Subject: Crane for holding liner-bolt hammers at grinding mills

We reline grinding mills. The hydraulic hammer that drives out the liner bolts has to hang beside the shell for days, where there is no overhead crane. We need a free-standing jib crane that we can take apart, carry in and put up. We would take 30 a year.

It must carry 800 kg at every reach and pass a test with 1,000 kg. We need the hook from 2.5 m or closer to 3.0 m or further from the pillar, with the load on, and from 100 mm to 1.8 m above the floor. Nothing may stick out more than 150 mm beyond the hook, as the shell is there. Hoisting should reach 5 m/min. One person should swing the load by hand with 100 N, 150 degrees each way.

We may not drill the floor, which can be 50 mm out at one foot. The base must stay in a 3.6 m circle, anything that swings behind the pillar within 2.4 m of its axis, and everything under 3.2 m. All up it may weigh 2,000 kg, with no single lift over 700 kg.

There is no electricity, only the hammer's power pack: 15 MPa, 50 to 80 L/min, VG 46 oil, with its own filter, main relief and emergency stop. Its pressure hose takes an ISO 7241-A 3/8 plug, its return a free-flow 1/2 socket. The hall is wet and dusty, 10 to 40 °C.

If a lever is let go or pressure fails, the load must stay put. The crane must refuse more than 125 % of its rating.

We assume you have the usual machine and fabrication shop, with foundries, forges, moulders, gear cutters, heat treaters, coaters and hydraulics dealers within reach.

The designer's answer:

## What the load does

The worst case is full reach. I give the hook 2,188 to 3,388 mm of radius. With a 6 kg hook block, the rated load puts 806 × 9.81 × 3.388 = 26.8 kN m on the pillar, and the test load 33.4 kN m. A floor that can't be drilled means that weight alone must hold the crane up.

## Choosing the layout

| Question | Options, at the brief's limits | Choice |
|---|---|---|
| Changing reach | A trolley on a 3.0 m jib leaves 0.5 m of jib beyond a hook at 2.5 m. A 3 m luffing arm moves its tip 1.66 m up or down between 3.0 and 2.5 m, which breaks the 3.2 m or the hook height. | Telescopic boom |
| Staying upright | Ballast on the feet can meet 2,000 kg, but the ring and column then take the whole 23.5 kN m of 800 kg at 3.0 m, and it lies where people walk. | Counterweight on the boom's tail |
| Hoisting | One fall pulls 7.9 kN, a third of a 6 mm rope's 25 kN. Two falls pull 4.1 kN, a sixth. | Two falls |
| Winch drive | A direct motor of about 300 cm³ would do, but its brake must hold the full drum torque. | 80 cm³ motor, 5:1 gears, brake on the fast shaft |

## Standing without floor bolts

Thirteen 36 kg plates in a box make a 590 kg counterweight, 1,711 mm behind the axis. It gives back 9.9 kN m, so the slewing ring sees about 17 kN m rated and 24 kN m in the test.

The nearest tipping line, from the jack to the next foot's corner, is 1.15 m from the axis. The load tips with 806 × 9.81 × 2.24 = 17.7 kN m. The counterweight resists with 16.6 kN m and the 465 kg base with 5.2 kN m. Boom and winch add an estimated 5 kN m, so the margin is about 1.5, and 1.2 against the test's 22.1 kN m. Empty and drawn in, the centre of mass lies at about 0.6 of the way to the line behind.

Over one leg, the test puts 24 / 1.52 = 16 kN on its foot. Each leg hangs on two 30 mm pins, 172 mm apart, which take 16 × 1.34 / 0.172 = 125 kN each. The legs are 160 × 100 × 6 tube. One has an M24 jack to take up rocking.

The column is a 200 × 12 square tube below and a 220 × 12 pipe above, joined by flanges with four M16 bolts. A 20 mm thick neck under the ring takes the bending from its bolts.

## Slewing by hand

A gearless four-point ball ring needs no drive. In the test its equivalent load is 4.37 × 24 / 0.25 = 420 kN, plus about 20 kN of weight, against a static rating of 470 kN. Turning it takes an estimated 150 N m, or 69 N at the closest hook position.

## Telescoping under load

The inner boom is 160 × 80 × 8. At full reach it bends with 7.9 kN × 1.35 m = 10.7 kN m at the mouth pads, or 83 MPa; the test gives 103 MPa. The pads' middles are still 682 mm apart, so the lower mouth pad carries about 24 kN. That is about 8 MPa on the tube's 48 mm flat, and 10 MPa in the test; how far the polyamide creeps under a load that hangs for days at 40 °C has to be worked out. The pads have 3 mm to wear and lie on shims.

The ram has a 63 mm bore. Pad friction and rope pull ask about 10 kN; 4 MPa on 31.2 cm² gives 12.5 kN. At 10 L/min it moves 53 mm/s. A counterbalance cartridge keeps the load from pulling it in.

## Hoist and brake

The rope winds at a 156 mm pitch diameter. Lifting takes 4.12 kN × 78 mm = 321 N m. At 7.7 MPa the motor gives 98 N m; with 85 % in the motor, 5:1 and 95 % in the gears, that is 396 N m at the drum, enough for 990 kg. This port relief is the overload limit.

Twelve springs of 348 N press 14 wet faces at 28.5 mm. At a friction of 0.1 they hold 166 N m, or 830 N m at the drum: 2.6 times the load. The piston's 21.1 cm² starts to open the brake at 2.0 MPa, so back pressure matters. The return hose is therefore DN 12 with a valveless coupler; pressure comes through DN 8.

## Oil and hoses

The pack gives five to eight times the flow wanted, so a regulator in the valve's inlet passes 10 L/min. The two-spool valve is spring-centred and opens its work ports to tank. Four hoses climb the counterweight box in twin clamps: two go forward under the boom to the ram, two to the winch. A pilot hose opens the brake. The floor hoses lie in coils and pay out as the boom turns.

## Pieces at 30 a year

This volume doesn't carry patterns or dies, so the crane is cut, turned and welded.

| Family | Material | Process and what it asks |
|---|---|---|
| Hub, columns, legs, booms | S355 | Sawn tube and laser-cut plate, welded; pin holes drilled in line afterwards |
| Ring seats | S355 | Milled on small weldments before these join pipe and boom |
| Slew stop | S355 | Sawn from bar; flanks milled to lie flat on the top flange's nose |
| Leg, head and roller pins | 42CrMo4 | Turned; 2.5 mm end room for the weldments' scatter |
| Jack screw and pad, sheaves, trunnion pins | C45 | Turned |
| Slide pads; shims | PA6; DC01 | Sawn and milled; laser cut |
| Rope roller | Phosphor bronze | Turned |
| Drum barrel, planet carrier | 42CrMo4 | Turned; ring teeth shaped in the barrel |
| Sun, planets and their pins | 16MnCr5 | Turned, case-hardened, ground; teeth hobbed |
| Brake housing, piston, motor cover | C45 | Turned |
| Brake plates and springs | Spring steel | Laser cut; coiled |
| Counterweight box and ballast | S235; rails and lugs S355 | Laser cut |
| Winch frame; hook block | S355 plates, S235 bars; axle and crosshead 42CrMo4 | Laser cut, sawn, turned; screwed together |

Bought: ring, ram, motor, valves, regulator, friction discs, bearings, seals, rope, wedge socket, hook, hoses and fasteners.

## Putting it up and keeping it going

Pin the legs to the hub and set the jack. Bolt on the columns and ring, with the top flange's nose pointing away from the mill and the floor hoses on that side. Lift the boom, with ram and winch fitted, by its two eyes, and bolt it down through the saddle's windows. Hang the counterweight on four bolts; three slots in each side plate let it shift. Fit valve and hoses, bleed, reeve the rope, test with 1,000 kg, then set the hoist relief. Nipples grease the ring and the upper tail pad.

## Check against the brief

- **800 kg, test 1,000 kg:** to be tested. The leg ears are among the hardest-worked plates, at about 200 MPa in the test. The ring has only about 1.07 in hand there; its maker must confirm that this is enough, or a stronger ring must go in.
- **Reach:** met, 2.19 to 3.39 m; moving the full load between them is to be tested.
- **Beyond the hook:** met; 62 mm at the head, under 90 mm at the hook block.
- **Hook height:** met, 51 to 2,056 mm; more than five wraps stay on the drum at the lowest point and full reach.
- **Hoisting speed:** 5.8 m/min by calculation; to be tested.
- **Slewing force and 150 degrees each way:** to be tested; the ring itself turns all round, and a boom pushed too far could tear the floor hoses under pressure. A stop under the saddle therefore meets a nose on the column's top flange at 160 degrees each way, where the shorter hose, about 5 m long, has less than 4 m to span. In the worst blow the feet skid, at a friction of 0.4 with 2,596 × 9.81 × 0.4 × 1.53 = 15.6 kN m. At 193 mm from the axis that is 81 kN, or about 280 MPa in the stop. The ring takes the same 81 kN sideways, where it counts 3.44 times: with the rated load that makes 4.37 × 17 / 0.25 + 20 + 3.44 × 81 = 596 kN against its 470 kN, which can dent the raceways. Buffers must therefore keep the blow under (470 - 317) / 3.44 = 44 kN, within the 34 mm that the stop travels from 150 to 160 degrees; their size has to be worked out. The test load must stay off the stop.
- **Foot circle, tail, height:** met, at 3.27 m (3.38 m over the jack's bar when it is slid out), 2.11 m, and 2.74 m over the lifting eyes.
- **Mass:** met. The specification carries 1,400 kg; all pieces together are estimated at about 1,590 kg. The heaviest lift is the 590 kg counterweight.
- **Floor 50 mm out:** missed in part. It is met if the jack leg stands on the odd spot, with 63 mm up and 120 mm down. At any other foot the column would lean by up to 1.9 degrees. There is no slewing brake, so the loaded boom would then swing downhill with 17 × 0.033 = 0.56 kN m; that foot needs packing. In case that is forgotten, a slewing brake that sets itself when its handle is let go must hold at least the test's 24 × 0.033 = 0.79 kN m, and whoever pushes the load must be able to keep that handle pulled at every reach; where the brake grips, and how the handle's pull gets there, have to be worked out.
- **Holding the load:** by calculation; back pressure at 10 °C is to be tested.
- **Power pack:** couplers met, with an ISO 7241-A 3/8 plug and a free-flow 1/2 socket; nothing is electric. If the pump can't cut back, up to 70 L/min go over its relief at 15 MPa, which makes 17.5 kW of heat. The buyer has yet to say whether the pack can shed that; if not, it needs a larger oil cooler.
- **Wet, dusty hall:** missed in part. Paint guards the frames, and seals guard the insides of ring and drum. But the ring's outer face is bare and needs paint, and the pins and most screws are only blackened and would rust; they need a zinc-flake coating. The other blackened parts, such as drum barrel, sheaves and jack screw, must be kept greased.
- **125 % limit:** missed in part. The winch stops at 990 kg by calculation, to be set in the test. But extending the boom with the winch braked also lifts, and near the drawn-in end the ram's 12.5 kN can raise well over 1,000 kg. A valve worked by the rope's pull must unload the ram's outward port above 1,006 × 9.81 / 2 = 4.9 kN; where it senses that pull has to be worked out.

From rest the motor gives about 326 N m against 321 N m needed, which is too tight to count on for starting a full load. A higher relief would break the 125 % limit, so the motor must give way to one that starts better. A trade-off I accept: telescoping out lifts the hook by half the stroke unless rope is paid out. There is no limit switch: if the block is run up, it meets a stop, and the ram can then pull the rope with 12.5 kN at most, half its strength. That pull I don't accept; the rope-pull valve has to end it too.

The model that follows has neither this valve nor the slewing brake, nor the slew stop's buffers, nor the better motor and coatings. I won't release the crane until all of these are in.

design.py (build123d, millimetres) builds the pieces and their assembly, and ends with product, the parts list, where each made piece names the folder of its shop programs. Its other words: bodies: what moves as one, the first standing still; joins: how the copies of a body hold; joints: a tree, each at 0 in the pose drawn; holds_by: the pair that keeps a setting, or hand, or load; stops: copies that meet at the end of a range; loops: pins that close a linkage; couples: gears, screws, belts and cables; springs: their two ends; cables: drawn only; order: each copy with the way it comes from, and how far; show: about six seconds of the product at work; carries: the load of its use; yearly: how many are made in a year; spec: the ratings, loads, sizes and flows of such a product; drives: what moves each axis; tools: tool points with their payload; fills: oil, gas, sand, potting or vacuum in a vessel, not drawn; tolerances: datums, sizes and fits that matter, by piece. Part 1 of 4:

FILE: design.py
"""800 kg knock-down pillar jib crane: four legs, two columns, a slewing telescopic boom, a hydraulic winch and a counterweight.

The slew axis is z, the boom lies along x with its head toward -x.
"""
import math

from build123d import *


# ---------------------------------------------------------------- fasteners and fits
PITCH = {4: 0.7, 6: 1, 8: 1.25, 10: 1.5, 12: 1.75, 16: 2, 24: 3}
CLEAR = {6: 6.6, 8: 9, 10: 11, 12: 13.5, 16: 17.5}
CORE = {6: 5, 8: 6.8, 10: 8.5, 12: 10.2, 16: 14, 24: 21}
SOCKET_HEAD = {4: 7, 6: 10, 8: 13, 10: 16, 12: 18}
HEX_FLATS = {6: 10, 8: 13, 10: 16, 12: 18, 16: 24}
HEX_HEAD = {6: 4, 8: 5.3, 10: 6.4, 12: 7.5, 16: 10}
NUT_HIGH = {8: 6.8, 16: 14.8}
WASHER = {12: (13, 24, 2.5), 16: (17, 30, 3)}
CIRCLIP = {12: (11.5, 1, 1.1), 25: (23.9, 1.2, 1.3), 30: (28.6, 1.5, 1.6)}  # DIN 471: groove, thickness, groove width
DRILL_POINT = 118
SINK = 2.24  # ISO 10642 head, in diameters
PORT_D, PORT_PITCH, PORT_DEEP, PORT_FLATS = 16.66, 1.337, 12, 22  # G3/8, ISO 1179
PRESS, LIGHT_PRESS = 0.04, 0.02  # a pressed pin over its hole; a dowel or needle cup over its hole
BEARING_FIT = 0.015  # the interference of a bearing's seat: k5 on a shaft, N7 in a bore
SQUEEZE = 0.15  # of a seal's section
PIN_PLAY = 0.3  # a pin under holes that are drilled in line after welding
WELD_GAP = 0.5  # between cut parts that are put together for welding
END_PLAY = 0.5
CLIP_ROOM, SHEAVE_ROOM = 2.5, 1.5  # across welded and coated plates: behind a pin's circlip, and beside the head sheave
EDGE_BREAK = 0.4  # cut edges are broken before welding and coating: small plates are tumbled, large ones ground; left square in the model

# ---------------------------------------------------------------- hub and columns
BASE_TURN = -10  # the legs against the boom
DISC_D, DISC_T, DISC_Z = 590, 12, 80
HUB_Z = DISC_Z + DISC_T
DRAIN_D = 30
COLUMN_W, COLUMN_R = 200, 20
COLUMN_WALL = 12  # the wall takes the bending that the flange bolts put into its corners
PIPE_D = 220  # DN 200 pipe of 219.1
PIPE_WALL, NECK_WALL, NECK_H = 12, 20, 80  # the thick neck takes the bending that the slewing ring's bolts put into the wall
FLANGE_W, FLANGE_T, FLANGE_BOLTS = 280, 20, 236
FLANGE_BORE = 120
LOWER_JOINT_Z, UPPER_JOINT_Z = 538, 1600
HUB_H = LOWER_JOINT_Z - FLANGE_T - HUB_Z
LOWER_COLUMN_H = UPPER_JOINT_Z - LOWER_JOINT_Z - 2 * FLANGE_T
CHEEK_T, CHEEK_GAP, CHEEK_W, CHEEK_TOP_W, CHEEK_KNEE = 12, 121.5, 180, 38, 200
CHEEK_Y = CHEEK_GAP / 2

# ---------------------------------------------------------------- legs
LEG_W, LEG_H, LEG_R, LEG_FALL = 100, 160, 12, 3
LEG_WALL, LEG_TAIL = 6, 65
LEG_REACH, JACK_LEG_REACH, LEG_PLATE_T = 1610, 1480, 10
PIN_R, PIN_Z, PIN_RISE, LEG_PIN_D = 180, 190, 172, 30
LEG_PIN_HEAD, LEG_PIN_GRIP, LEG_PIN_TAIL = (38, 6), 2 * (CHEEK_Y + CHEEK_T), 12
SLEEVE_D, SLEEVE_L = 45, LEG_W + 2 * LEG_PLATE_T
EAR_R, EAR_FRONT, EAR_BACK, EAR_DROP, EAR_KNEE = 42, 82, 55, 60, 70
BRIDGE_W, BRIDGE_T, BRIDGE_R, BRIDGE_Z = 28, 12, 200, 343
END_W, END_SHOULDER, END_EYE_Z, END_EYE_D, END_TIP_R = 120, 195, 240, 22, 22
FOOT_L, FOOT_W, FOOT_T, FOOT_R = 225, 130, 8, 1410
WEB_R, WEB_H = 1415, 58
JACK_R, JACK_D, JACK_TOP = 1555, 24, 350
JACK_NUT_W, JACK_NUT_H, JACK_NUT_Z = 70, 100, 95
JACK_NUT_THREAD = 40
JACK_PAD_D, JACK_PAD_T, JACK_BOSS_D, JACK_BOSS_H = 120, 10, 55, 32
JACK_TIP_D, JACK_TIP_L, JACK_SEAT_Z, JACK_GROOVE = 18, 26, 12, (14, 7, 14)
JACK_SHANK_D, JACK_SHANK_L, JACK_RELIEF = 27, 95, (19.6, 8)
TOMMY_D, TOMMY_L, TOMMY_STUD, TOMMY_Z, TOMMY_TURN, KNOB_D = 12, 130, 11, 338, -5, 20
JACK_DOWN, JACK_UP = JACK_TOP - JACK_SHANK_L - JACK_NUT_Z - JACK_NUT_THREAD, JACK_NUT_Z - JACK_BOSS_H  # until shank or pad meets the nut
JACK_THREAD_TO = JACK_TOP - JACK_SEAT_Z - JACK_SHANK_L - JACK_RELIEF[1]
JACK_PIN = (3.6, 6, 45)  # ISO 8752 as fitted
JACK_PIN_Y, JACK_PIN_Z = (JACK_GROOVE[0] + JACK_PIN[1] + END_PLAY) / 2, JACK_SEAT_Z + (JACK_GROOVE[1] + JACK_GROOVE[2]) / 2
JACK_SPOT_D, JACK_SPOT_AT = 12, 22  # the spot face on which the pin hole is started
TOMMY_SLIDE = (TOMMY_L - JACK_SHANK_D) / 2

# ---------------------------------------------------------------- slewing ring
RING_Z, RING_D, RING_H, RING_STEP = 2209, 325, 50, 8
RACE_D, RING_GAP, RING_BORE, BALL_D, BALLS = 250, 2, 165, 25, 28
OUTER_BOLT_D, OUTER_BOLTS, PLUG_COVER, GREASE_TURN = 300, 10, (168, 38), 224
INNER_BOLT_D, INNER_BOLTS, RING_THREAD = 194, 12, 30
SPIGOT_H, SPIGOT_PLAY, RING_SEAT_DEEP = 4, 0.2, 2
HOLD_DOWN_D, HOLD_DOWN_CIRCLE, HOLD_DOWN_SPAN = 9, 150, (390, 90)  # holes that hold a plate down for milling
RACE_Z = (RING_H + RING_STEP) / 2
TOP_FLANGE_T = 16
SLEW_END, SLEW_NOSE_R, SLEW_NOSE_W = 160, 215, 80  # there a stop under the saddle meets the top flange's nose, before the floor hoses pull tight
SLEW_STOP_R, SLEW_STOP_H, SLEW_STOP_RIB_X = (176, 218), 75, 178
UPPER_COLUMN_H = RING_Z - TOP_FLANGE_T - NECK_H - UPPER_JOINT_Z - FLANGE_T

# ---------------------------------------------------------------- outer boom
BOOM_Z, BOOM_W, BOOM_H, BOOM_R, MOUTH_X, TAIL_X = 2570, 120, 200, 16, -2075, 1700
BOOM_WALL = 8  # hot-finished tube with its inside seam scarfed
BOOM_TOP, BOOM_UNDER = BOOM_Z + BOOM_H / 2, BOOM_Z - BOOM_H / 2
SIDE_T = 15  # all plates on the boom's sides
SIDE_Y = BOOM_W / 2 + SIDE_T
COLLAR_L, COLLAR_T = 75, 15
SADDLE_PLATE_Z, SADDLE_PLATE_T = RING_Z + RING_H + RING_STEP - RING_SEAT_DEEP, 15
SADDLE_PLATE_L, SADDLE_PLATE_W, SADDLE_PLATE_CUT = 450, 320, 45
SADDLE_Z = SADDLE_PLATE_Z + SADDLE_PLATE_T
SADDLE_TOP_L, SADDLE_FOOT_L, SADDLE_H = 604, 436, 395
WINDOW_L, WINDOW_H, WINDOW_R = 200, 82, 20
RIB_X, RIB_W, RIB_H, RIB_T, RIB_NOSE = 158, 70, 60, 12, 8
CROSS_RIB_X, CROSS_RIB_H = 120, 30
EYE_X, EYE_Z, EYE_D, EYE_R, EYE_STEEP, EYE_SLOPE = (-298, 858), 38, 26, 29, 36, 98
TRUNNION_X, CYLINDER_Z = -1238, 2342
HANGER_W, HANGER_DROP, HANGER_CUT, HANGER_TOP = 144, 50, 27, 2672
TRUNNION_CAP_D, TRUNNION_CAP_T, TRUNNION_BOLTS = 90, 8, 47
TRUNNION_D, TRUNNION_L = 35, 31
HOUSING_X, HOUSING_TOP, HOUSING_STEP_Z, HOUSING_Z = 1146, 2688, 2395, 2046
HOUSING_END_X, HOUSING_CHIN_X, HOUSING_CHIN_Z, HOUSING_R = 2090, 1230, 2122, 40
SLOT_X, SLOT_Z, SLOT_L = (1342, 1652, 1962), 2098, 105
SHELF_L, SHELF_T, SHELF_Z = 190, 20, 2150
SHELF_X, SHELF_WINDOW = (1228, 1890), (75, 50, 92)  # the rear shelf and the hose window
SEAT_L, SEAT_W, SEAT_T = 270, 210, 15
ROLLER_X, ROLLER_D, ROLLER_PIN_D, ROLLER_PIN_HEAD = 1643, 24, 12, (20, 4)
ROLLER_L, ROLLER_HOLE_D = BOOM_W - 2 * BOOM_WALL - 2, 12.2

# ---------------------------------------------------------------- inner boom and head
STROKE = 1200
INNER_W, INNER_H, INNER_L = 80, 160, 2000
INNER_X = -2096
PAD_T, PAD_LEAD_IN, PEG_HOLE_D = 10, 2, 8.5  # oil-filled polyamide with 3 mm to wear
SHIM_T = 1.5  # 0 to 3, to suit the tubes as measured
MOUTH_PAD, MOUTH_PAD_X, MOUTH_SCREWS = (70, 70), -2038, (40, 44)
SIDE_PAD, SIDE_PAD_X, SIDE_SCREWS = (60, 140), -2023, 112
TAIL_PAD, TAIL_SCREWS, TAIL_PAD_X, TAIL_SUNK = (100, 46), 60, INNER_X + INNER_L - 60, 3
HEAD_FLANGE_W, HEAD_FLANGE_H, HEAD_FLANGE_T, HEAD_BOLTS = 160, 240, 15, (130, 70)
HEAD_X = INNER_X - 2 * HEAD_FLANGE_T
HEAD_GAP, HEAD_CHEEK_T, HEAD_FRONT_X, HEAD_TOP, HEAD_BOTTOM = 70, 12, -2250, 2694, 2314
HEAD_CUT, HEAD_R, HEAD_TOE_X, HEAD_TOE_Z, HEAD_TOE_CUT = 23, 90, -2039, 2434, (29, 38)
SHEAVE_X, SHEAVE_Z, ROD_PIN_X, ROD_PIN_Z = -2188, 2575, -2085, 2354
HEAD_PIN_D, HEAD_PIN_HEAD, HEAD_PIN_GRIP = 25, (36, 6), HEAD_GAP + 2 * HEAD_CHEEK_T
ROPE_D, SHEAVE_PITCH = 6, 96
SHEAVE_D, SHEAVE_W, GROOVE_R, GROOVE_FLARE = 108, 26, 3.2, 22.5
SHEAVE_BEARING = (25, 47, 12)  # 6005
SPACER_D = 31
ROPE_Z = SHEAVE_Z + SHEAVE_PITCH / 2
ROPE_HOLE_D = 30
KEEPER_D, KEEPER_GAP, KEEPER_ANGLES = 10, 2, (95, 145)  # bars over the head sheave's rim
STOP_Z, STOP_T, STOP_H, STOP_NOTCH = HEAD_BOTTOM - 2, 20, 36, (36, 8)  # the hook block's upper stop
ANCHOR_X, ANCHOR_Z, ANCHOR_T, ANCHOR_H, ANCHOR_EDGE = SHEAVE_X + SHEAVE_PITCH / 2, 2432, 12, 50, 20
SOCKET_L, SOCKET_T, SOCKET_WALL, SOCKET_EAR_R, SOCKET_PIN_D, SOCKET_PIN_HEAD = 102, 24, 4, 14, 12, (18, 3)  # EN 13411-6 for 6 mm rope
WEDGE_R, WEDGE_DROP, WEDGE_L, WEDGE_TAPER = 8, 42, 52, 14
LOOP_R = WEDGE_R + ROPE_D / 2
ROPE_TAIL = 58
ROLLER_Z = ROPE_Z - (ROPE_D + ROLLER_D) / 2

# ---------------------------------------------------------------- cylinder, along its axis from the trunnion toward the tail
ROD_REACH = math.hypot(TRUNNION_X - ROD_PIN_X, ROD_PIN_Z - CYLINDER_Z)
CYLINDER_TILT = math.degrees(math.asin((ROD_PIN_Z - CYLINDER_Z) / ROD_REACH))
BARREL_D, BARREL_FRONT, BARREL_BACK = 73, -777, 680
BORE_D, ROD_D, GLAND_L, GLAND_RING_AT, CAP_T, PISTON_L = 63, 40, 70, 62, 42, 57
PORT_BLOCK, CYLINDER_PORTS, CARTRIDGE_HEAD = (42, 104, 32), 15, (17, 4)
CARTRIDGE_THREAD, CARTRIDGE_NOSE, CARTRIDGE_BORE, CARTRIDGE_AT, CAP_RECESS = (14, 1.5, 14), (11, 47), 7, BARREL_BACK + 10, (50, 3)
TRUNNION_BLOCK = (118, 90, 80)
BUSH_D, BUSH_L = 41, 17
FEED_D, FEED_H, FEED_FRONT, FEED_BACK, FEED_BORE = 12, 52, -698, 657, 8
ROD_EYE_D, ROD_EYE_W = 55, 68
PISTON_AT = BARREL_BACK - CAP_T - PISTON_L
GLAND_GROOVES = {"wiper": (4, 48, 5), "rod seal": (20, 50, 8), "rod guide": (38, 45, 20)}  # from the gland's face: start, diameter, width
PISTON_GROOVES = {"front guide": (6, 58, 10), "seal": (23, 50, 11), "back guide": (41, 58, 10)}

# ---------------------------------------------------------------- hook block, from its sheave
BLOCK_Z, BLOCK_TWIST, BLOCK_GAP = 1143, 15, 52
BLOCK_T, BLOCK_TOP, BLOCK_WAIST, BLOCK_BOTTOM = 8, (34, 54), (72, -10), (26, -117)
BLOCK_BOLTS = [(-61, -10), (61, -10), (-29, -63), (29, -63)]
BLOCK_SPACER_D, JOURNAL_D = 13, 20
CROSSHEAD_Z, CROSSHEAD_D, CROSSHEAD_H, CROSSHEAD_BORE = -98, 45, 26, 17
THRUST_BEARING, THRUST_RECESS = (17, 30, 9), (30.2, 2)  # 51103
CASTLE_NUT, HOOK_PIN = (19, 13, 22, 4.5), (2.4, 4, 22)  # DIN 935 M16: height, under the slots, crown, slot; ISO 8752 as fitted
HOOK_DROP, HOOK_R, HOOK_TURN, HOOK_THREAD = 75, 16, -18, 22
THRUST_AT = CROSSHEAD_H - THRUST_RECESS[1]
HOOK_NUT_AT = THRUST_AT + THRUST_BEARING[2]
HOOK_PIN_AT = HOOK_NUT_AT + CASTLE_NUT[1] + END_PLAY + HOOK_PIN[1] / 2
HOOK_SWING = 18  # until the hook's nut meets a spacer
HOIST_UP, HOIST_DOWN = STOP_Z - BLOCK_TOP[1] - BLOCK_Z, 890

# ---------------------------------------------------------------- winch, along its axis from the drum's middle toward the motor
WINCH_X, WINCH_Z = 1945, 2545
WINCH_GAP, WINCH_SIDE_T = 180, 10
WINCH_IN, WINCH_OUT = WINCH_GAP / 2, WINCH_GAP / 2 + WINCH_SIDE_T
WINCH_FOOT = HOUSING_STEP_Z + SEAT_T - WINCH_Z
WINCH_SIDE = [(75, WINCH_FOOT + 7), (82, WINCH_FOOT), (138, WINCH_FOOT), (168, -5, 60), (62, 124, 70)]
FOOT_BAR_X, FOOT_BAR_W, FOOT_BAR_H, FOOT_BAR_BOLTS = 115, 40, 30, 70
TIE_X, TIE_Y, TIE_D = 148, -12, 16
TIE_SEAT, TIE_THREAD = 4, 18  # the tie bars' ends lie in H7 seats and hold the two sides in line
DRUM_D, DRUM_L, DRUM_FLANGE_D, DRUM_FLANGE_T = 150, 156, 220, 8
DRUM_BOLT_D, DRUM_BOLTS, DRUM_BORE = 138, 6, 118
DRUM_BEARING, DRUM_SEAL, DRUM_BEARING_AT = (100, 125, 13), (105, 125, 12), 52  # 61820
DRUM_SHOULDER_AT, DRUM_FLOAT = DRUM_BEARING_AT + DRUM_BEARING[2], 0.8  # the bearing on the brake housing floats
WRAPS, WRAP_PITCH, WRAP_FROM = 12, 5.9, -56
ROPE_CLAMP, ROPE_CLAMP_R, ROPE_CLAMP_BOLTS, ROPE_CLAMP_GRIP = (36, 30, 10), 94, 18, 4
MODULE, SUN_TEETH, PLANET_TEETH, BACKLASH, GEAR_W = 1.25, 18, 36, 0.08, 24
RING_TEETH = SUN_TEETH + 2 * PLANET_TEETH
PLANET_R = MODULE * (SUN_TEETH + PLANET_TEETH) / 2
CARRIER_FACE, CARRIER_PILOT, CARRIER_BOLT_D, CARRIER_DOWEL = -50, (60, 8), 78, (10, 16)
SEAL_LEAD_IN = (2, 6)  # on the carrier, for the lip of the drum seal: depth, length
OIL_PLUG = (12, 1.5, 10)  # thread, pitch, length
NEEDLE_BEARING, THRUST_WASHER = (20, 26, 20), (20.2, 32, 2)  # HK2020
PLANET_PIN_SEAT, PLANET_PIN_HEAD = (18, 18), (28, 4)
PLANET_AT = CARRIER_FACE + THRUST_WASHER[2] + END_PLAY / 2
PLANET_PIN_L = GEAR_W + 2 * THRUST_WASHER[2] + END_PLAY
RING_ROOT, RING_TIP = MODULE * (RING_TEETH / 2 + 1.25), MODULE * (RING_TEETH / 2 - 1)
RING_FROM, RING_TO = PLANET_AT - 0.25, PLANET_AT + GEAR_W + 0.75
SUN_BEARING, SUN_BEARING_AT, SUN_NECK_D, SUN_COLLAR = (30, 55, 13), -4, 19, (35, 2)  # 6006
SHAFT_D, KEY, KEY_SEAT, SUN_KEY_L, MOTOR_KEY_L = 25, (8, 7), 4, 63, 28  # DIN 6885 A
KEYWAY_TO = SHAFT_D / 2 + KEY[1] - KEY_SEAT + 0.3
SUN_FROM, SUN_END, NOSE_AT, NOSE_D, NOSE_BORE = -49, 80, -8, 98, 49
BRAKE_AT = SUN_BEARING_AT + SUN_BEARING[2]
HUB_FLATS, HUB_PLAY, HUB_L, HUB_AT = 44, 0.2, 28, BRAKE_AT + END_PLAY
SUN_TO = SUN_FROM + GEAR_W + 2
SUN_SHOULDER_AT = BRAKE_AT + SUN_COLLAR[1]
SUN_KEY_AT = (SUN_SHOULDER_AT + SUN_END) / 2
SUN_CLIP_AT = SUN_BEARING_AT - CIRCLIP[30][2]
DISCS, BRAKE_DISC_T, FRICTION_D, PLATE_BORE = 7, 1.5, 62, 52
BRAKE_PINS, BRAKE_PIN_R, BRAKE_PIN_D, BRAKE_PIN_L, BRAKE_PIN_AT, PISTON_NOSE_L = 6, 34.5, 6, 40, -5, 8
BRAKE_BORE, RELEASE_BORE, RELEASE_AT, RELEASE_LIFT, PISTON_BORE = 76, 92, 105, 2, 40
PISTON_FROM = BRAKE_AT + (2 * DISCS + 1) * BRAKE_DISC_T
SPRINGS, SPRING_R, SPRING_D, SPRING_WIRE, SPRING_L, SPRING_FREE, SPRING_COILS = 12, 29, 13, 2.6, 40, 48, 9.5
SPRING_POCKET_D = 13.5
CORD, SEAL_GROOVE, NOSE_SEAL_AT, HEAD_SEAL_AT = 2.5, (2, 3.15), 72, 113  # O-rings
BOSS_D, BOSS_T, COVER_T, BOSS_BOLT_D, BOSS_BOLTS = 140, 23, 16, 122, 6
BRAKE_PORT_AT, BRAKE_PORT_TURN = 107, 120  # M8 x 1
GASKET_T, COVER_SPIGOT, COVER_RECESS = 0.5, 5, 7
COVER_AT = WINCH_OUT + BOSS_T + GASKET_T
MOTOR_AT = COVER_AT + COVER_T + GASKET_T
PISTON_STOP = COVER_AT - COVER_SPIGOT
PISTON_TO = PISTON_STOP - RELEASE_LIFT
SPRING_SEAT = PISTON_STOP - SPRING_L
MOTOR_PILOT, MOTOR_BOLTS, MOTOR_SHAFT_L = (82.55, 6.35), 106.4, 55  # SAE J744 A
MOTOR_KEY_AT, MOTOR_BORE_TO = 20 - MOTOR_SHAFT_L, 76
MOTOR_D, MOTOR_L, MOTOR_FLANGE_T, MOTOR_PAD_H = 84, 124, 14, 47
COUPLING_D, COUPLING_FROM, COUPLING_L = 37, HUB_AT + HUB_L, 84
MOTOR_BLOCK, MOTOR_BLOCK_AT, MOTOR_BLOCK_SUNK, BLOCK_PORTS, PILOT_PORT_AT = (100, 36, 66), 52, 9, [(39, -11), (0, 11)], -20
BLOCK_PLUGS, BLOCK_PLUG_D = [(-36, 10), (-36, 26), (-20, 10)], 11

# ---------------------------------------------------------------- counterweight, valve and hoses
BOX_X, BOX_L, BOX_W, BOX_Z, BOX_H, LID_OVER = 1356, 710, 300, 1465, 570, 4
BOX_WALL, BOX_FLOOR = 8, 15
BOX_MID, WALL_H = BOX_X + BOX_L / 2, BOX_H - BOX_WALL
RAIL_X, RAIL_L, RAIL_H, RAIL_WASHER = 1275, 780, 90, (17, 35, 5)  # DIN 6340
RAIL_SHIM_T, RAIL_SHIM_H, RAIL_SHIM_NOSE, RAIL_SHIM_TAIL = 1, 50, 30, 112  # thickness to suit
RAIL_Y = BOOM_W / 2 - RAIL_SHIM_T - SIDE_T
LUG_Z, LUG_OUT, LUG_R, LUG_D, LUG_DROP, LUG_T = 1929, 26, 26, 22, 70, 12
BALLAST, BALLAST_PLATES, BALLAST_RODS, BALLAST_ROD_L = (680, 270, 25), 13, 400, 365
BRACKET_Y, BRACKET_W, BRACKET_Z, BRACKET_H, BRACKET_T = -152, 64, 1128, 470, 10
BRACKET_FOOT, BRACKET_BOLTS, BRACKET_PAD = (174, 80), (1510, 1583), (56, 125, 12)
BRACKET_X = BOX_X - BRACKET_PAD[2]
VALVE_Z, VALVE_BOLTS = 1167, [(5, 26), (5, -26), (-85, 26)]
VALVE_BODY, VALVE_Y, VALVE_FOOT_T = (110, 70, 78), 15, 12
SPOOL_X, SPOOL_Y, VALVE_PORTS, LEVER_H, LEVER_SWING = (41, 76), 30, 19, 72, 15
INLET_X, OUTLET_Y = 14, 22
PORT_FACE = VALVE_Y + VALVE_BODY[1] / 2
HOSE_D, CLAMP, CLAMP_PITCH, CLAMP_COVER_T, CLAMP_PAD_T = 15, (53, 30, 26), 29, 4, 12  # DIN 3015-3, group 2
BOOM_CLAMP_X, BOX_CLAMP_Y, BOX_CLAMP_Z, SHELF_HOSE_PITCH = (708, 1114), CLAMP[0] / 2 + 1, (1493, 1981), 22
HOSE_END_L, ADAPTOR_L, ELBOW_H, ELBOW_L = 48, 35, 30, 60
HOSE_BEND, LOOP_LEAN = 60, 12  # the loops at the valve; DN 8 hose to SAE 100R17, 21 MPa, bends to 55
REGULATOR_BORE = 3  # the orifice for 10 L/min
RETURN_D = 18  # DN 12, as the pressure in the return hose stands on the brake's piston
FERRULE_T, FITTING_BORE, RETURN_BORE = 2.5, 8, 10
COUPLER_D, COIL_R, COILS = 32, 230, [(1580, 890), (1970, 575)]  # the floor hoses are over 5 m long, and their slack lies coiled
COUPLER_AT = [(1830, 1080, -20), (1995, 1215, 155)]  # x, y and heading

UPWARD = (Align.CENTER, Align.CENTER, Align.MIN)
DOWNWARD = (Align.CENTER, Align.CENTER, Align.MAX)
CORNER = (Align.MIN, Align.MIN)
X, Y, Z = Vector(1, 0, 0), Vector(0, 1, 0), Vector(0, 0, 1)


# ================================================================ sketch and feature helpers
def polar(radius, angle):
    return radius * math.cos(math.radians(angle)), radius * math.sin(math.radians(angle))


def circle_of(count, diameter, start=0):
    return [polar(diameter / 2, start + 360 * k / count) for k in range(count)]


def corners_of(length, width):
    return [(-length / 2, -width / 2), (length / 2, -width / 2), (length / 2, width / 2), (-length / 2, width / 2)]


def both_sides(half):
    """The corners of a right half, upward, followed by those of the left."""
    return [*half, *[(-c[0], *c[1:]) for c in reversed(half)]]


def tangent(point, centre, radius, turn):
    """Where a line from the point touches the circle; turn is 1 or -1."""
    dx, dy = point[0] - centre[0], point[1] - centre[1]
    x, y = polar(radius, math.degrees(math.atan2(dy, dx) + turn * math.acos(radius / math.hypot(dx, dy))))
    return centre[0] + x, centre[1] + y


def outline(corners):
    """A sketch through corners (x, y) or (x, y, radius)."""
    with BuildSketch() as sketch:
        Polygon(*[c[:2] for c in corners], align=None)
        for x, y, radius in [c for c in corners if len(c) == 3]:
            fillet(sketch.vertices().sort_by_distance((x, y, 0))[0], radius)
    return sketch.sketch


def eared(corners, centre, radius):
    """A sketch through the corners, anticlockwise, closed over a round ear."""
    on, off = tangent(corners[-1], centre, radius, 1), tangent(corners[0], centre, radius, -1)
    with BuildSketch() as sketch:
        with BuildLine():
            flanks = Polyline(off, *corners, on)
            TangentArc(on, off, tangent=flanks % 1)
        make_face()
    return sketch.sketch


def half_section(corners):
    """The section of a turned piece, through corners (r, z) or (r, z, chamfer)."""
    with BuildSketch(Plane.XZ) as sketch:
        Polygon(*[c[:2] for c in corners], align=None)
        for r, z, length in [c for c in corners if len(c) == 3]:
            chamfer(sketch.vertices().sort_by_distance((r, z, 0))[0], length)
    return sketch.sketch


def ring_section(bore, outside, length, edge=0.0):
    corners = [(bore / 2, 0), (outside / 2, 0), (outside / 2, length), (bore / 2, length)]
    return half_section([(*c, edge) if edge and c[0] else c for c in corners])


def hollow_section(width, height, radius, wall, plane=Plane.XY):
    with BuildSketch(plane) as sketch:
        RectangleRounded(width, height, radius)
        RectangleRounded(width - 2 * wall, height - 2 * wall, radius - wall, mode=Mode.SUBTRACT)
    return sketch.sketch


def toothed(teeth, root, tip, thinner, phase=0.0):
    """Involute teeth of 20 degrees between two radii, thinner than half a pitch by so much."""
    pitch_r = MODULE * teeth / 2
    base = pitch_r * math.cos(math.radians(20))
    involute = lambda r: math.tan(a := math.acos(min(base / r, 1))) - a
    half = lambda r: math.degrees((math.pi * MODULE / 2 - thinner) / (2 * pitch_r) + involute(pitch_r) - involute(r))
    start = max(base, root)
    radii = (start, (start + tip) / 2, tip)
    with BuildSketch() as sketch:
        with BuildLine():
            for k in range(teeth):
                mid = phase + 360 * k / teeth
                for hand in (-1, 1):
                    ThreePointArc(*[polar(r, mid + hand * half(r)) for r in radii])
                    if start > root:
                        Line(polar(root, mid + hand * half(start)), polar(start, mid + hand * half(start)))
                ThreePointArc(*[polar(tip, mid + hand * half(tip)) for hand in (-1, 0, 1)])
                ThreePointArc(*[polar(root, mid + 180 / teeth + hand * (180 / teeth - half(start))) for hand in (-1, 0, 1)])
        make_face()
    return sketch.sketch


def aim(point, way, x_dir=None):
    """A place whose z points that way."""
    return Location(Plane(point, x_dir=x_dir, z_dir=way))


def through(points, diameter):
    with Locations(*points):
        Hole(diameter / 2)


def blind(places, diameter, depth):
    with Locations(*places):
        Cylinder(diameter / 2, depth, align=DOWNWARD, mode=Mode.SUBTRACT)


def tapped(places, size, depth):
    """Blind threads, drilled three pitches deeper."""
    blind(places, size, depth)
    blind(places, CORE[size], depth + 3 * PITCH[size])


def on_level(z, points, way=Z):
    return [aim((x, y, z), way, X) for x, y in points]


def headed_pin_section(size, play, head, grip, tail, room=CLIP_ROOM):
    """A pin with its head under z = 0 and a DIN 471 groove past its grip."""
    r, (groove, _, wide), at = (size - play) / 2, CIRCLIP[size], grip + room
    return half_section([(0, -head[1]), (head[0] / 2, -head[1], 1), (head[0] / 2, 0), (r, 0), (r, at), (groove / 2, at), (groove / 2, at + wide), (r, at + wide), (r, grip + tail, 1), (0, grip + tail)])


def leg_middle(reach):
    """The height of a leg's middle at that distance from the slew axis."""
    return PIN_Z - (reach - PIN_R) * math.tan(math.radians(LEG_FALL))


def leg_length(reach):
    return (reach - PIN_R) / math.cos(math.radians(LEG_FALL))


# ================================================================ hole patterns
CHEEK_HOLES = [(PIN_R - COLUMN_W / 2, PIN_Z - HUB_Z + rise) for rise in (0, PIN_RISE)]
FLANGE_HOLES = corners_of(FLANGE_BOLTS, FLANGE_BOLTS)
OUTER_RING_HOLES = circle_of(OUTER_BOLTS, OUTER_BOLT_D)
INNER_RING_HOLES = circle_of(INNER_BOLTS, INNER_BOLT_D)
TRUNNION_HOLES = corners_of(TRUNNION_BOLTS, TRUNNION_BOLTS)
MOUTH_HOLES = corners_of(*MOUTH_SCREWS)
SIDE_HOLES = [(0, -SIDE_SCREWS / 2), (0, SIDE_SCREWS / 2)]
TAIL_HOLES = [(k * TAIL_SCREWS / 2, 0) for k in (-1, 0, 1)]
HEAD_HOLES = [(hand * HEAD_BOLTS[0] / 2, (row - 1.5) * HEAD_BOLTS[1]) for hand in (-1, 1) for row in range(4)]
HEAD_PIN_HOLES = [(0, 0), (ROD_PIN_X - SHEAVE_X, ROD_PIN_Z - SHEAVE_Z)]
SEAT_HOLES = corners_of(2 * FOOT_BAR_X, FOOT_BAR_BOLTS)
FOOT_BAR_HOLES = [(hand * FOOT_BAR_X, WINCH_FOOT + FOOT_BAR_H / 2) for hand in (-1, 1)]
TIE_HOLES = [(-TIE_X, TIE_Y), (TIE_X, TIE_Y)]
BOSS_HOLES = circle_of(BOSS_BOLTS, BOSS_BOLT_D, 30)
MOTOR_HOLES = circle_of(2, MOTOR_BOLTS)
MOTOR_BLOCK_HOLES = corners_of(44, 50)
DRUM_HOLES = circle_of(DRUM_BOLTS, DRUM_BOLT_D)
ROPE_CLAMP_HOLES = [(0, -ROPE_CLAMP_BOLTS / 2), (0, ROPE_CLAMP_BOLTS / 2)]
FLANGE_CLAMP_HOLES = [(x, y - ROPE_CLAMP_R) for x, y in ROPE_CLAMP_HOLES]
CARRIER_DOWELS = circle_of(2, CARRIER_BOLT_D)
CARRIER_HOLES = [polar(CARRIER_BOLT_D / 2, angle) for angle in (60, 120, 240, 300)]
PLANET_HOLES = circle_of(3, 2 * PLANET_R, 90)
BRAKE_PIN_HOLES = circle_of(BRAKE_PINS, 2 * BRAKE_PIN_R, 90)
SPRING_HOLES = circle_of(SPRINGS, 2 * SPRING_R)
BALLAST_HOLES = circle_of(2, BALLAST_RODS)
BRACKET_PAD_Z = BRACKET_Z + BRACKET_H - BRACKET_PAD[1] / 2 + 4
BRACKET_PAD_HOLES = [(0, z - BRACKET_PAD_Z) for z in BRACKET_BOLTS]
BRACKET_HOLES = [(BRACKET_W / 2, z - BRACKET_Z) for z in BRACKET_BOLTS] + [(y - BRACKET_Y, VALVE_Z + z - BRACKET_Z) for y, z in VALVE_BOLTS]


# ================================================================ hub and columns
def make_hub_disc():
    with BuildPart() as disc:
        Cylinder(DISC_D / 2, DISC_T, align=UPWARD)
        Hole(DRAIN_D / 2)
    return disc.part


def square_column(height):
    with BuildPart() as tube:
        extrude(hollow_section(COLUMN_W, COLUMN_W, COLUMN_R, COLUMN_WALL), height)
    return tube.part


def make_hub_tube():
    return square_column(HUB_H)


def make_lower_column():
    return square_column(LOWER_COLUMN_H)


def make_upper_column():
    with BuildPart() as pipe:
        revolve(ring_section(PIPE_D - 2 * PIPE_WALL, PIPE_D, UPPER_COLUMN_H))
    return pipe.part


def make_column_neck():
    """Welded to the top flange before that is milled; the butt weld to the pipe is dressed flush."""
    with BuildPart() as neck:
        revolve(ring_section(PIPE_D - 2 * NECK_WALL, PIPE_D, NECK_H))
    return neck.part


def make_hub_cheek():
    """Origin: the corner between hub disc and hub tube."""
    with BuildPart() as cheek:
        extrude(outline([(0, 0), (CHEEK_W, 0), (CHEEK_W, CHEEK_KNEE), (CHEEK_TOP_W, HUB_H), (0, HUB_H)]), CHEEK_T)
        through(CHEEK_HOLES, LEG_PIN_D)
    return cheek.part


def make_column_flange():
    with BuildPart() as flange:
        with BuildSketch():
            RectangleRounded(FLANGE_W, FLANGE_W, 3)
        extrude(amount=FLANGE_T)
        Hole(FLANGE_BORE / 2)
        through(FLANGE_HOLES, CLEAR[16])
    return flange.part


def make_top_flange():
    """Its spigot centres the slewing ring's outer ring; its nose ends the slewing."""
    spigot = (RACE_D + RING_GAP - SPIGOT_PLAY) / 2
    with BuildPart() as flange:
        revolve(half_section([(FLANGE_BORE / 2, 0), (RING_D / 2, 0), (RING_D / 2, TOP_FLANGE_T), (spigot, TOP_FLANGE_T), (spigot, TOP_FLANGE_T + SPIGOT_H, 0.5), (FLANGE_BORE / 2, TOP_FLANGE_T + SPIGOT_H)]))
        with Locations(Rot(0, 0, -BASE_TURN) * Pos(SLEW_NOSE_R, 0, 0)):
            Box(SLEW_NOSE_W, SLEW_NOSE_W, TOP_FLANGE_T, align=(Align.MAX, Align.CENTER, Align.MIN))
        through(OUTER_RING_HOLES, CLEAR[12])
        through(circle_of(4, HOLD_DOWN_CIRCLE), HOLD_DOWN_D)
    return flange.part


# ================================================================ legs
def leg_tube(reach):
    """Along x from its lower pin; the tip is mitred to stand upright."""
    length = leg_length(reach)
    with BuildPart() as tube:
        extrude(hollow_section(LEG_W, LEG_H, LEG_R, LEG_WALL, Plane.YZ.offset(-LEG_TAIL)), LEG_TAIL + length + LEG_H)
        run, rise = polar(1, LEG_FALL)
        split(bisect_by=Plane((length, 0, 0), z_dir=(run, 0, rise)), keep=Keep.BOTTOM)
        through([aim((0, 0, 0), Y)], SLEEVE_D)
    return tube.part


def make_leg_tube():
    return leg_tube(LEG_REACH)


def make_jack_leg_tube():
    return leg_tube(JACK_LEG_REACH)


def make_leg_ear():
    """Origin: the lower pin."""
    with BuildPart() as ear:
        extrude(eared([(-EAR_BACK, EAR_KNEE), (-EAR_BACK, -EAR_DROP), (EAR_FRONT, -EAR_DROP), (EAR_FRONT, EAR_KNEE)], (0, PIN_RISE), EAR_R), LEG_PLATE_T)
        Hole(SLEEVE_D / 2)
        through([(0, PIN_RISE)], LEG_PIN_D)
    return ear.part


def make_leg_bridge():
    with BuildPart() as bridge:
        Box(BRIDGE_W, LEG_W, BRIDGE_T, align=UPWARD)
    return bridge.part


def make_leg_sleeve():
    """Its weld chamfers are filled and dressed flush with the ears."""
    bore, outside = LEG_PIN_D / 2, (SLEEVE_D - WELD_GAP / 2) / 2
    with BuildPart() as sleeve:
        revolve(half_section([(bore, 0, 1), (outside, 0, 4), (outside, SLEEVE_L, 4), (bore, SLEEVE_L, 1)]))
    return sleeve.part


def make_leg_end_plate():
    with BuildPart() as plate:
        extrude(eared([(-END_W / 2, END_SHOULDER), (-END_W / 2, 0), (END_W / 2, 0), (END_W / 2, END_SHOULDER)], (0, END_EYE_Z), END_TIP_R), LEG_PLATE_T)
        through([(0, END_EYE_Z)], END_EYE_D)
    return plate.part


def make_foot_web():
    """A cradle for the tube."""
    floor = round(leg_middle(WEB_R + LEG_PLATE_T) - LEG_H / 2 - FOOT_T - WELD_GAP / 4, 1)
    with BuildPart() as web:
        extrude(outline(both_sides([(END_W / 2, 0), (END_W / 2, WEB_H), (LEG_W / 2 + WELD_GAP, WEB_H), (LEG_W / 2 + WELD_GAP, floor, LEG_R)])), LEG_PLATE_T)
    return web.part


def make_foot_pad():
    with BuildPart() as pad:
        with BuildSketch():
            RectangleRounded(FOOT_L, FOOT_W, 3)
        extrude(amount=FOOT_T)
    return pad.part


def make_leg_pin():
    with BuildPart() as pin:
        revolve(headed_pin_section(LEG_PIN_D, PIN_PLAY, LEG_PIN_HEAD, LEG_PIN_GRIP, LEG_PIN_TAIL))
    return pin.part


def make_jack_end_plate():
    with BuildPart() as plate:
        with BuildSketch():
            RectangleRounded(LEG_W, LEG_H, LEG_R)
        extrude(amount=LEG_PLATE_T)
    return plate.part


def make_jack_nut():
    """Origin: on the screw's axis, at the nut's underside; the thread is in the lower part."""
    back = JACK_LEG_REACH + LEG_PLATE_T - JACK_R
    with BuildPart() as nut:
        extrude(eared([(back, JACK_NUT_W / 2), (back, -JACK_NUT_W / 2)], (0, 0), JACK_NUT_W / 2), JACK_NUT_H)
        Hole(JACK_D / 2)
        r = (JACK_SHANK_D + 1) / 2
        revolve(half_section([(0, JACK_NUT_THREAD - r / math.tan(math.radians(DRILL_POINT / 2))), (r, JACK_NUT_THREAD), (r, JACK_NUT_H), (0, JACK_NUT_H)]), mode=Mode.SUBTRACT)
    return nut.part


def make_jack_screw():
    """M24, from its tip; the pad's spring pin lies across the tip's groove."""
    top, tip, (groove, low, high) = JACK_TOP - JACK_SEAT_Z, (JACK_TIP_D - 0.2) / 2, JACK_GROOVE
    neck = top - JACK_SHANK_L
    with BuildPart() as screw:
        revolve(half_section([(0, 0), (tip, 0, 1), (tip, low), (groove / 2, low), (groove / 2, high), (tip, high), (tip, JACK_TIP_L), (JACK_D / 2, JACK_TIP_L, 2), (JACK_D / 2, neck - JACK_RELIEF[1]),
                              (JACK_RELIEF[0] / 2, neck - JACK_RELIEF[1]), (JACK_RELIEF[0] / 2, neck), (JACK_SHANK_D / 2, neck), (JACK_SHANK_D / 2, top, 1), (0, top)]))
        through([aim((0, 0, TOMMY_Z - JACK_SEAT_Z), X)], TOMMY_D + 0.2)
    return screw.part


def make_jack_pad():
    with BuildPart() as pad:
        revolve(half_section([(0, 0), (JACK_PAD_D / 2, 0, 1), (JACK_PAD_D / 2, JACK_PAD_T, 1), (JACK_BOSS_D / 2, JACK_PAD_T), (JACK_BOSS_D / 2, JACK_BOSS_H, 2), (JACK_TIP_D / 2, JACK_BOSS_H), (JACK_TIP_D / 2, JACK_SEAT_Z), (0, JACK_SEAT_Z)]))
        blind([aim((JACK_BOSS_D / 2, JACK_PIN_Y, JACK_PIN_Z), X)], JACK_SPOT_D, JACK_BOSS_D / 2 - JACK_SPOT_AT)
        through([aim((0, JACK_PIN_Y, JACK_PIN_Z), X)], JACK_PIN[1])
    return pad.part


def make_tommy_bar():
    """An M6 stud at each end takes a ball knob."""
    half = [(TOMMY_D / 2, TOMMY_L / 2), (2.2, TOMMY_L / 2), (2.2, TOMMY_L / 2 + 2), (3, TOMMY_L / 2 + 2), (3, TOMMY_L / 2 + TOMMY_STUD, 0.7), (0, TOMMY_L / 2 + TOMMY_STUD)]
    with BuildPart() as bar:
        revolve(half_section([*half, *[(c[0], -c[1], *c[2:]) for c in reversed(half)]]))
    return bar.part


def make_ball_knob():
    with BuildPart() as knob:
        with Locations((0, 0, 0.4 * KNOB_D)):
            Sphere(KNOB_D / 2)
        split(bisect_by=Plane.XY)
        blind(on_level(0, [(0, 0)], -Z), 6, TOMMY_STUD + 2)
    return knob.part


# ================================================================ slewing ring, from its underside
def raceway():
    with Locations((0, 0, RACE_Z)):
        Torus(RACE_D / 2, BALL_D / 2 + 0.05, mode=Mode.SUBTRACT)


def grease_port():
    way = Vector(*polar(1, GREASE_TURN))
    return aim(way * RING_D / 2 + Z * RACE_Z, way)


def plug_cover_screws():
    """Two at each end of the curved cover."""
    ways = [Vector(*polar(1, PLUG_COVER[0] + turn)) for turn in (3, PLUG_COVER[1] - 3)]
    return [aim(way * (RING_D / 2 + 2) + Z * (RING_H / 5 + rise), way) for way in ways for rise in (6, RING_H / 2 - 6)]


def make_slew_outer_ring():
    """A curved cover lies over the plug through which the balls go in."""
    with BuildPart() as ring:
        revolve(ring_section(RACE_D + RING_GAP, RING_D, RING_H, 1))
        revolve(Rot(0, 0, PLUG_COVER[0]) * Pos(0, 0, RING_H / 5) * ring_section(RING_D - 4, RING_D + 4, RING_H / 2), revolution_arc=PLUG_COVER[1])
        raceway()
        blind(on_level(0, OUTER_RING_HOLES, -Z), 12, RING_THREAD)
        blind([grease_port()], 6, (RING_D - RACE_D) / 2)
        blind(plug_cover_screws(), 4, 8)
    return ring.part


def make_grease_nipple():
    """DIN 3405 funnel type."""
    with BuildPart() as nipple:
        add(hexagon(8, 3))
        revolve(shank(6, 6))
        revolve(half_section([(0, 1), (2.5, 3), (0, 3)]), mode=Mode.SUBTRACT)
    return nipple.part


def make_slew_inner_ring():
    with BuildPart() as ring:
        with Locations((0, 0, RING_STEP)):
            Cylinder((RACE_D - RING_GAP) / 2, RING_H, align=UPWARD)
        Hole(RING_BORE / 2)
        chamfer(ring.edges().filter_by(GeomType.CIRCLE), 1)
        raceway()
        blind(on_level(RING_STEP + RING_H, INNER_RING_HOLES), 12, RING_THREAD)
    return ring.part


def make_slew_balls():
    """The row of balls with its spacers."""
    with BuildPart() as balls:
        with Locations((0, 0, RACE_Z)):
            Torus(RACE_D / 2, BALL_D / 4)
            with PolarLocations(RACE_D / 2, BALLS, 180 / BALLS):
                Sphere(BALL_D / 2, rotation=(90, 0, 0))
    return balls.part


def make_slew_seal():
    with BuildPart() as seal:
        revolve(ring_section(RACE_D - RING_GAP * (1 + 3 * SQUEEZE), RACE_D + RING_GAP, 5))
    return seal.part


# ================================================================ outer boom
def boom_screw_places(depth):
    """The mouth pads' screws, that far outside the tube: under, over, near side, far side. From the boom's middle over the slew axis."""
    flat = [aim((MOUTH_PAD_X + x, y, hand * (BOOM_H / 2 + depth)), Z * hand) for hand in (-1, 1) for x, y in MOUTH_HOLES]
    return flat + [aim((SIDE_PAD_X, hand * (BOOM_W / 2 + depth), z), Y * hand) for hand in (-1, 1) for _, z in SIDE_HOLES]


def tail_grease_port():
    """Over the upper tail pad at full reach"""
    return aim((TAIL_PAD_X - STROKE + TAIL_SCREWS / 4, 0, BOOM_H / 2), Z)


def make_outer_boom():
    """Origin: its middle over the slew axis."""
    with BuildPart() as tube:
        extrude(hollow_section(BOOM_W, BOOM_H, BOOM_R, BOOM_WALL, Plane.YZ.offset(MOUTH_X)), TAIL_X - MOUTH_X)
        blind(boom_screw_places(0), 8, BOOM_WALL + 1)
        blind([tail_grease_port()], 6, BOOM_WALL + 1)
        through([aim((ROLLER_X, 0, ROLLER_Z - BOOM_Z), Y)], ROLLER_HOLE_D)
    return tube.part


def make_collar_side():
    """Origin: at the mouth, level with the boom's middle."""
    with BuildPart() as plate:
        Box(COLLAR_L, BOOM_H + 2 * COLLAR_T, COLLAR_T, align=(Align.MIN, Align.CENTER, Align.MIN))
        through([(SIDE_PAD_X - MOUTH_X + x, y) for x, y in SIDE_HOLES], 8)
    return plate.part


def make_collar_plate():
    with BuildPart() as plate:
        Box(COLLAR_L, BOOM_W, COLLAR_T, align=(Align.MIN, Align.CENTER, Align.MIN))
        through([(MOUTH_PAD_X - MOUTH_X + x, y) for x, y in MOUTH_HOLES], 8)
    return plate.part


def make_hanger():
    """Origin: the trunnion."""
    with BuildPart() as hanger:
        extrude(outline(both_sides([(HANGER_W / 2 - HANGER_CUT, -HANGER_DROP), (HANGER_W / 2, HANGER_CUT - HANGER_DROP), (HANGER_W / 2, HANGER_TOP - CYLINDER_Z)])), SIDE_T)
        Hole(TRUNNION_D / 2)
        through(TRUNNION_HOLES, 8)
    return hanger.part


def make_saddle_cheek():
    with BuildPart() as cheek:
        extrude(outline(both_sides([(WINDOW_L / 2, WINDOW_H, WINDOW_R), (WINDOW_L / 2, 0), (SADDLE_FOOT_L / 2, 0), (SADDLE_TOP_L / 2, BOOM_UNDER - SADDLE_Z), (SADDLE_TOP_L / 2, SADDLE_H)])), SIDE_T)
    return cheek.part

def make_saddle_plate():
    """Drawn with its underside up; the sunk seat centres the slewing ring's inner ring by its bore."""
    with BuildPart() as plate:
        with BuildSketch() as sketch:
            Rectangle(SADDLE_PLATE_L, SADDLE_PLATE_W)
            chamfer(sketch.vertices(), SADDLE_PLATE_CUT)
        extrude(amount=SADDLE_PLATE_T)
        revolve(Pos(0, 0, SADDLE_PLATE_T - RING_SEAT_DEEP) * ring_section(RING_BORE - SPIGOT_PLAY, RACE_D, RING_SEAT_DEEP), mode=Mode.SUBTRACT)
        Hole(FLANGE_BORE / 2)
        through(corners_of(*HOLD_DOWN_SPAN), HOLD_DOWN_D)
        through(INNER_RING_HOLES, CLEAR[12])
    return plate.part


def make_saddle_rib():
    with BuildPart() as rib:
        extrude(outline([(0, 0), (RIB_W, 0), (RIB_W, RIB_NOSE), (RIB_NOSE, RIB_H), (0, RIB_H)]), RIB_T)
    return rib.part


def make_saddle_cross_rib():
    """Leads the forces of the slewing ring's bolts and of the slew stop into the cheeks."""
    with BuildPart() as rib:
        Box(BOOM_W, CROSS_RIB_H, SIDE_T, align=(Align.CENTER, Align.MIN, Align.MIN))
    return rib.part


def make_slew_stop():
    """Origin: on the slew axis. Its flanks lie flat on the top flange's nose at either end of the slewing."""
    inner, outer = [polar(r, 180 - SLEW_END - math.degrees(math.asin(SLEW_NOSE_W / 2 / r))) for r in SLEW_STOP_R]
    with BuildPart() as stop:
        extrude(outline([inner, (inner[0], -inner[1]), (outer[0], -outer[1]), outer]), SLEW_STOP_H)
    return stop.part


def make_lifting_eye():
    with BuildPart() as eye:
        extrude(eared([(-EYE_SLOPE, 3), (-EYE_SLOPE, 0), (EYE_STEEP, 0)], (0, EYE_Z), EYE_R), SIDE_T)
        through([(0, EYE_Z)], EYE_D)
    return eye.part


def make_housing_side():
    """Origin: on its lower edge, under the boom's end."""
    corners = [(HOUSING_CHIN_X, HOUSING_Z), (HOUSING_END_X, HOUSING_Z), (HOUSING_END_X, HOUSING_STEP_Z), (TAIL_X, HOUSING_STEP_Z, HOUSING_R),
               (TAIL_X, HOUSING_TOP), (HOUSING_X, HOUSING_TOP), (HOUSING_X, HOUSING_STEP_Z), (HOUSING_CHIN_X, HOUSING_CHIN_Z)]
    with BuildPart() as side:
        extrude(outline([(x - TAIL_X, z - HOUSING_Z, *r) for x, z, *r in corners]), SIDE_T)
        with BuildSketch():
            with Locations(*[(x - TAIL_X, SLOT_Z - HOUSING_Z) for x in SLOT_X]):
                SlotOverall(SLOT_L, CLEAR[16])
        extrude(amount=SIDE_T, mode=Mode.SUBTRACT)
        through([(ROLLER_X - TAIL_X, ROLLER_Z - HOUSING_Z)], ROLLER_HOLE_D)
    return side.part


def make_housing_shelf():
    with BuildPart() as shelf:
        with BuildSketch():
            Rectangle(SHELF_L, BOOM_W, align=(Align.MIN, Align.CENTER))
            with Locations((SHELF_WINDOW[0], 0)):
                RectangleRounded(*SHELF_WINDOW[1:], 10, mode=Mode.SUBTRACT)
        extrude(amount=SHELF_T)
    return shelf.part


def make_winch_seat():
    with BuildPart() as seat:
        with BuildSketch():
            RectangleRounded(SEAT_L, SEAT_W, 3)
        extrude(amount=SEAT_T)
        through(SEAT_HOLES, 12)
    return seat.part


def make_clamp_pad():
    with BuildPart() as pad:
        Box(*CLAMP[:2], CLAMP_PAD_T, align=UPWARD)
        Hole(8 / 2)
    return pad.part


def make_trunnion_pin():
    with BuildPart() as pin:
        r = (TRUNNION_D - 0.1) / 2
        revolve(half_section([(0, -TRUNNION_CAP_T), (TRUNNION_CAP_D / 2, -TRUNNION_CAP_T, 1), (TRUNNION_CAP_D / 2, 0), (r, 0), (r, TRUNNION_L, 1), (0, TRUNNION_L)]))
        through(TRUNNION_HOLES, CLEAR[8])
    return pin.part


def make_rope_roller():
    with BuildPart() as roller:
        revolve(ring_section(ROLLER_PIN_D, ROLLER_D, ROLLER_L, 0.5))
    return roller.part


def make_roller_pin():
    with BuildPart() as pin:
        revolve(headed_pin_section(ROLLER_PIN_D, 0.05, ROLLER_PIN_HEAD, 2 * SIDE_Y, 6))
    return pin.part


# ================================================================ wear pads
def pad(size, thickness, holes, diameter):
    with BuildPart() as plate:
        with BuildSketch():
            RectangleRounded(*size, 4)
        extrude(amount=thickness)
        through(holes, diameter)
    return plate.part


def slide_pad(size, holes, diameter):
    """It slides along x, with a lead-in at each end."""
    with BuildPart() as plate:
        Box(*size, PAD_T, align=UPWARD)
        chamfer(plate.edges().filter_by(Axis.Y).group_by(Axis.Z)[-1], PAD_LEAD_IN)
        through(holes, diameter)
    return plate.part


def make_mouth_pad():
    """Lies between the tubes; the tips of the collar's screws peg it."""
    return slide_pad(MOUTH_PAD, MOUTH_HOLES, PEG_HOLE_D)


def make_mouth_shim():
    return pad(MOUTH_PAD, SHIM_T, MOUTH_HOLES, PEG_HOLE_D)


def make_side_pad():
    return slide_pad(SIDE_PAD, SIDE_HOLES, PEG_HOLE_D)


def make_side_shim():
    return pad(SIDE_PAD, SHIM_T, SIDE_HOLES, PEG_HOLE_D)


def make_tail_shim():
    return pad(TAIL_PAD, SHIM_T, TAIL_HOLES, CLEAR[6])


def make_tail_pad():
    with BuildPart() as plate:
        add(slide_pad(TAIL_PAD, TAIL_HOLES, CLEAR[6]))
        with Locations(*on_level(PAD_T, TAIL_HOLES)):
            CounterSinkHole(CLEAR[6] / 2, SINK * 6 / 2 + TAIL_SUNK, counter_sink_angle=90)
    return plate.part


# ================================================================ inner boom and head
def tail_pad_places():
    """The four faces of the inner boom's tail, from its front end."""
    return [aim(X * (TAIL_PAD_X - INNER_X) + way * size / 2, way, X) for way, size in ((Z, INNER_H), (-Z, INNER_H), (-Y, INNER_W), (Y, INNER_W))]


def make_inner_boom():
    with BuildPart() as tube:
        extrude(hollow_section(INNER_W, INNER_H, BOOM_R, BOOM_WALL, Plane.YZ), INNER_L)
        blind([face * Pos(*hole) for face in tail_pad_places() for hole in TAIL_HOLES], 6, BOOM_WALL + 1)
    return tube.part


def head_flange(diameter):
    with BuildPart() as plate:
        with BuildSketch():
            RectangleRounded(HEAD_FLANGE_W, HEAD_FLANGE_H, 5)
        extrude(amount=HEAD_FLANGE_T)
        through(HEAD_HOLES, diameter)
        through([(0, ROPE_Z - BOOM_Z)], ROPE_HOLE_D)
    return plate.part


def make_boom_flange():
    return head_flange(12)


def make_head_plate():
    return head_flange(CLEAR[12])


def make_head_cheek():
    """Origin: the sheave pin. Its toe reaches back under the boom to the rod pin."""
    corners = [(HEAD_FRONT_X, HEAD_BOTTOM, HEAD_R), (HEAD_TOE_X, HEAD_BOTTOM), (HEAD_TOE_X, HEAD_TOE_Z - HEAD_TOE_CUT[1]), (HEAD_TOE_X - HEAD_TOE_CUT[0], HEAD_TOE_Z),
               (HEAD_X, HEAD_TOE_Z, 8), (HEAD_X, HEAD_TOP), (HEAD_FRONT_X + HEAD_CUT, HEAD_TOP), (HEAD_FRONT_X, HEAD_TOP - HEAD_CUT)]
    with BuildPart() as cheek:
        extrude(outline([(x - SHEAVE_X, z - SHEAVE_Z, *r) for x, z, *r in corners]), HEAD_CHEEK_T)
        through(HEAD_PIN_HOLES, HEAD_PIN_D)
    return cheek.part


def make_rope_anchor():
    """Stands between the head's cheeks. Origin: the wedge socket's pin."""
    with BuildPart() as anchor:
        with Locations((0, -ANCHOR_EDGE)):
            Box(HEAD_GAP, ANCHOR_H, ANCHOR_T, align=(Align.CENTER, Align.MIN, Align.MIN))
        Hole(SOCKET_PIN_D / 2 + 0.1)
    return anchor.part


def make_rope_keeper():
    with BuildPart() as keeper:
        Cylinder(KEEPER_D / 2, HEAD_GAP, align=UPWARD)
    return keeper.part


def make_block_stop():
    """The hook block's cheeks meet it; the notch clears the block's sheave."""
    wide, deep = STOP_NOTCH
    with BuildPart() as stop:
        extrude(outline(both_sides([(wide / 2, deep, 3), (wide / 2, 0), (HEAD_GAP / 2, 0), (HEAD_GAP / 2, STOP_H)])), STOP_T)
    return stop.part


def dead_leg(drop, out=0.0):
    """In the wedge socket: a point so far under the pin, and so far outside the middle of the rope's returning end."""
    run, rise = polar(1, WEDGE_TAPER)
    return LOOP_R + (LOOP_R + out - (drop - WEDGE_DROP) * rise) / run, -drop
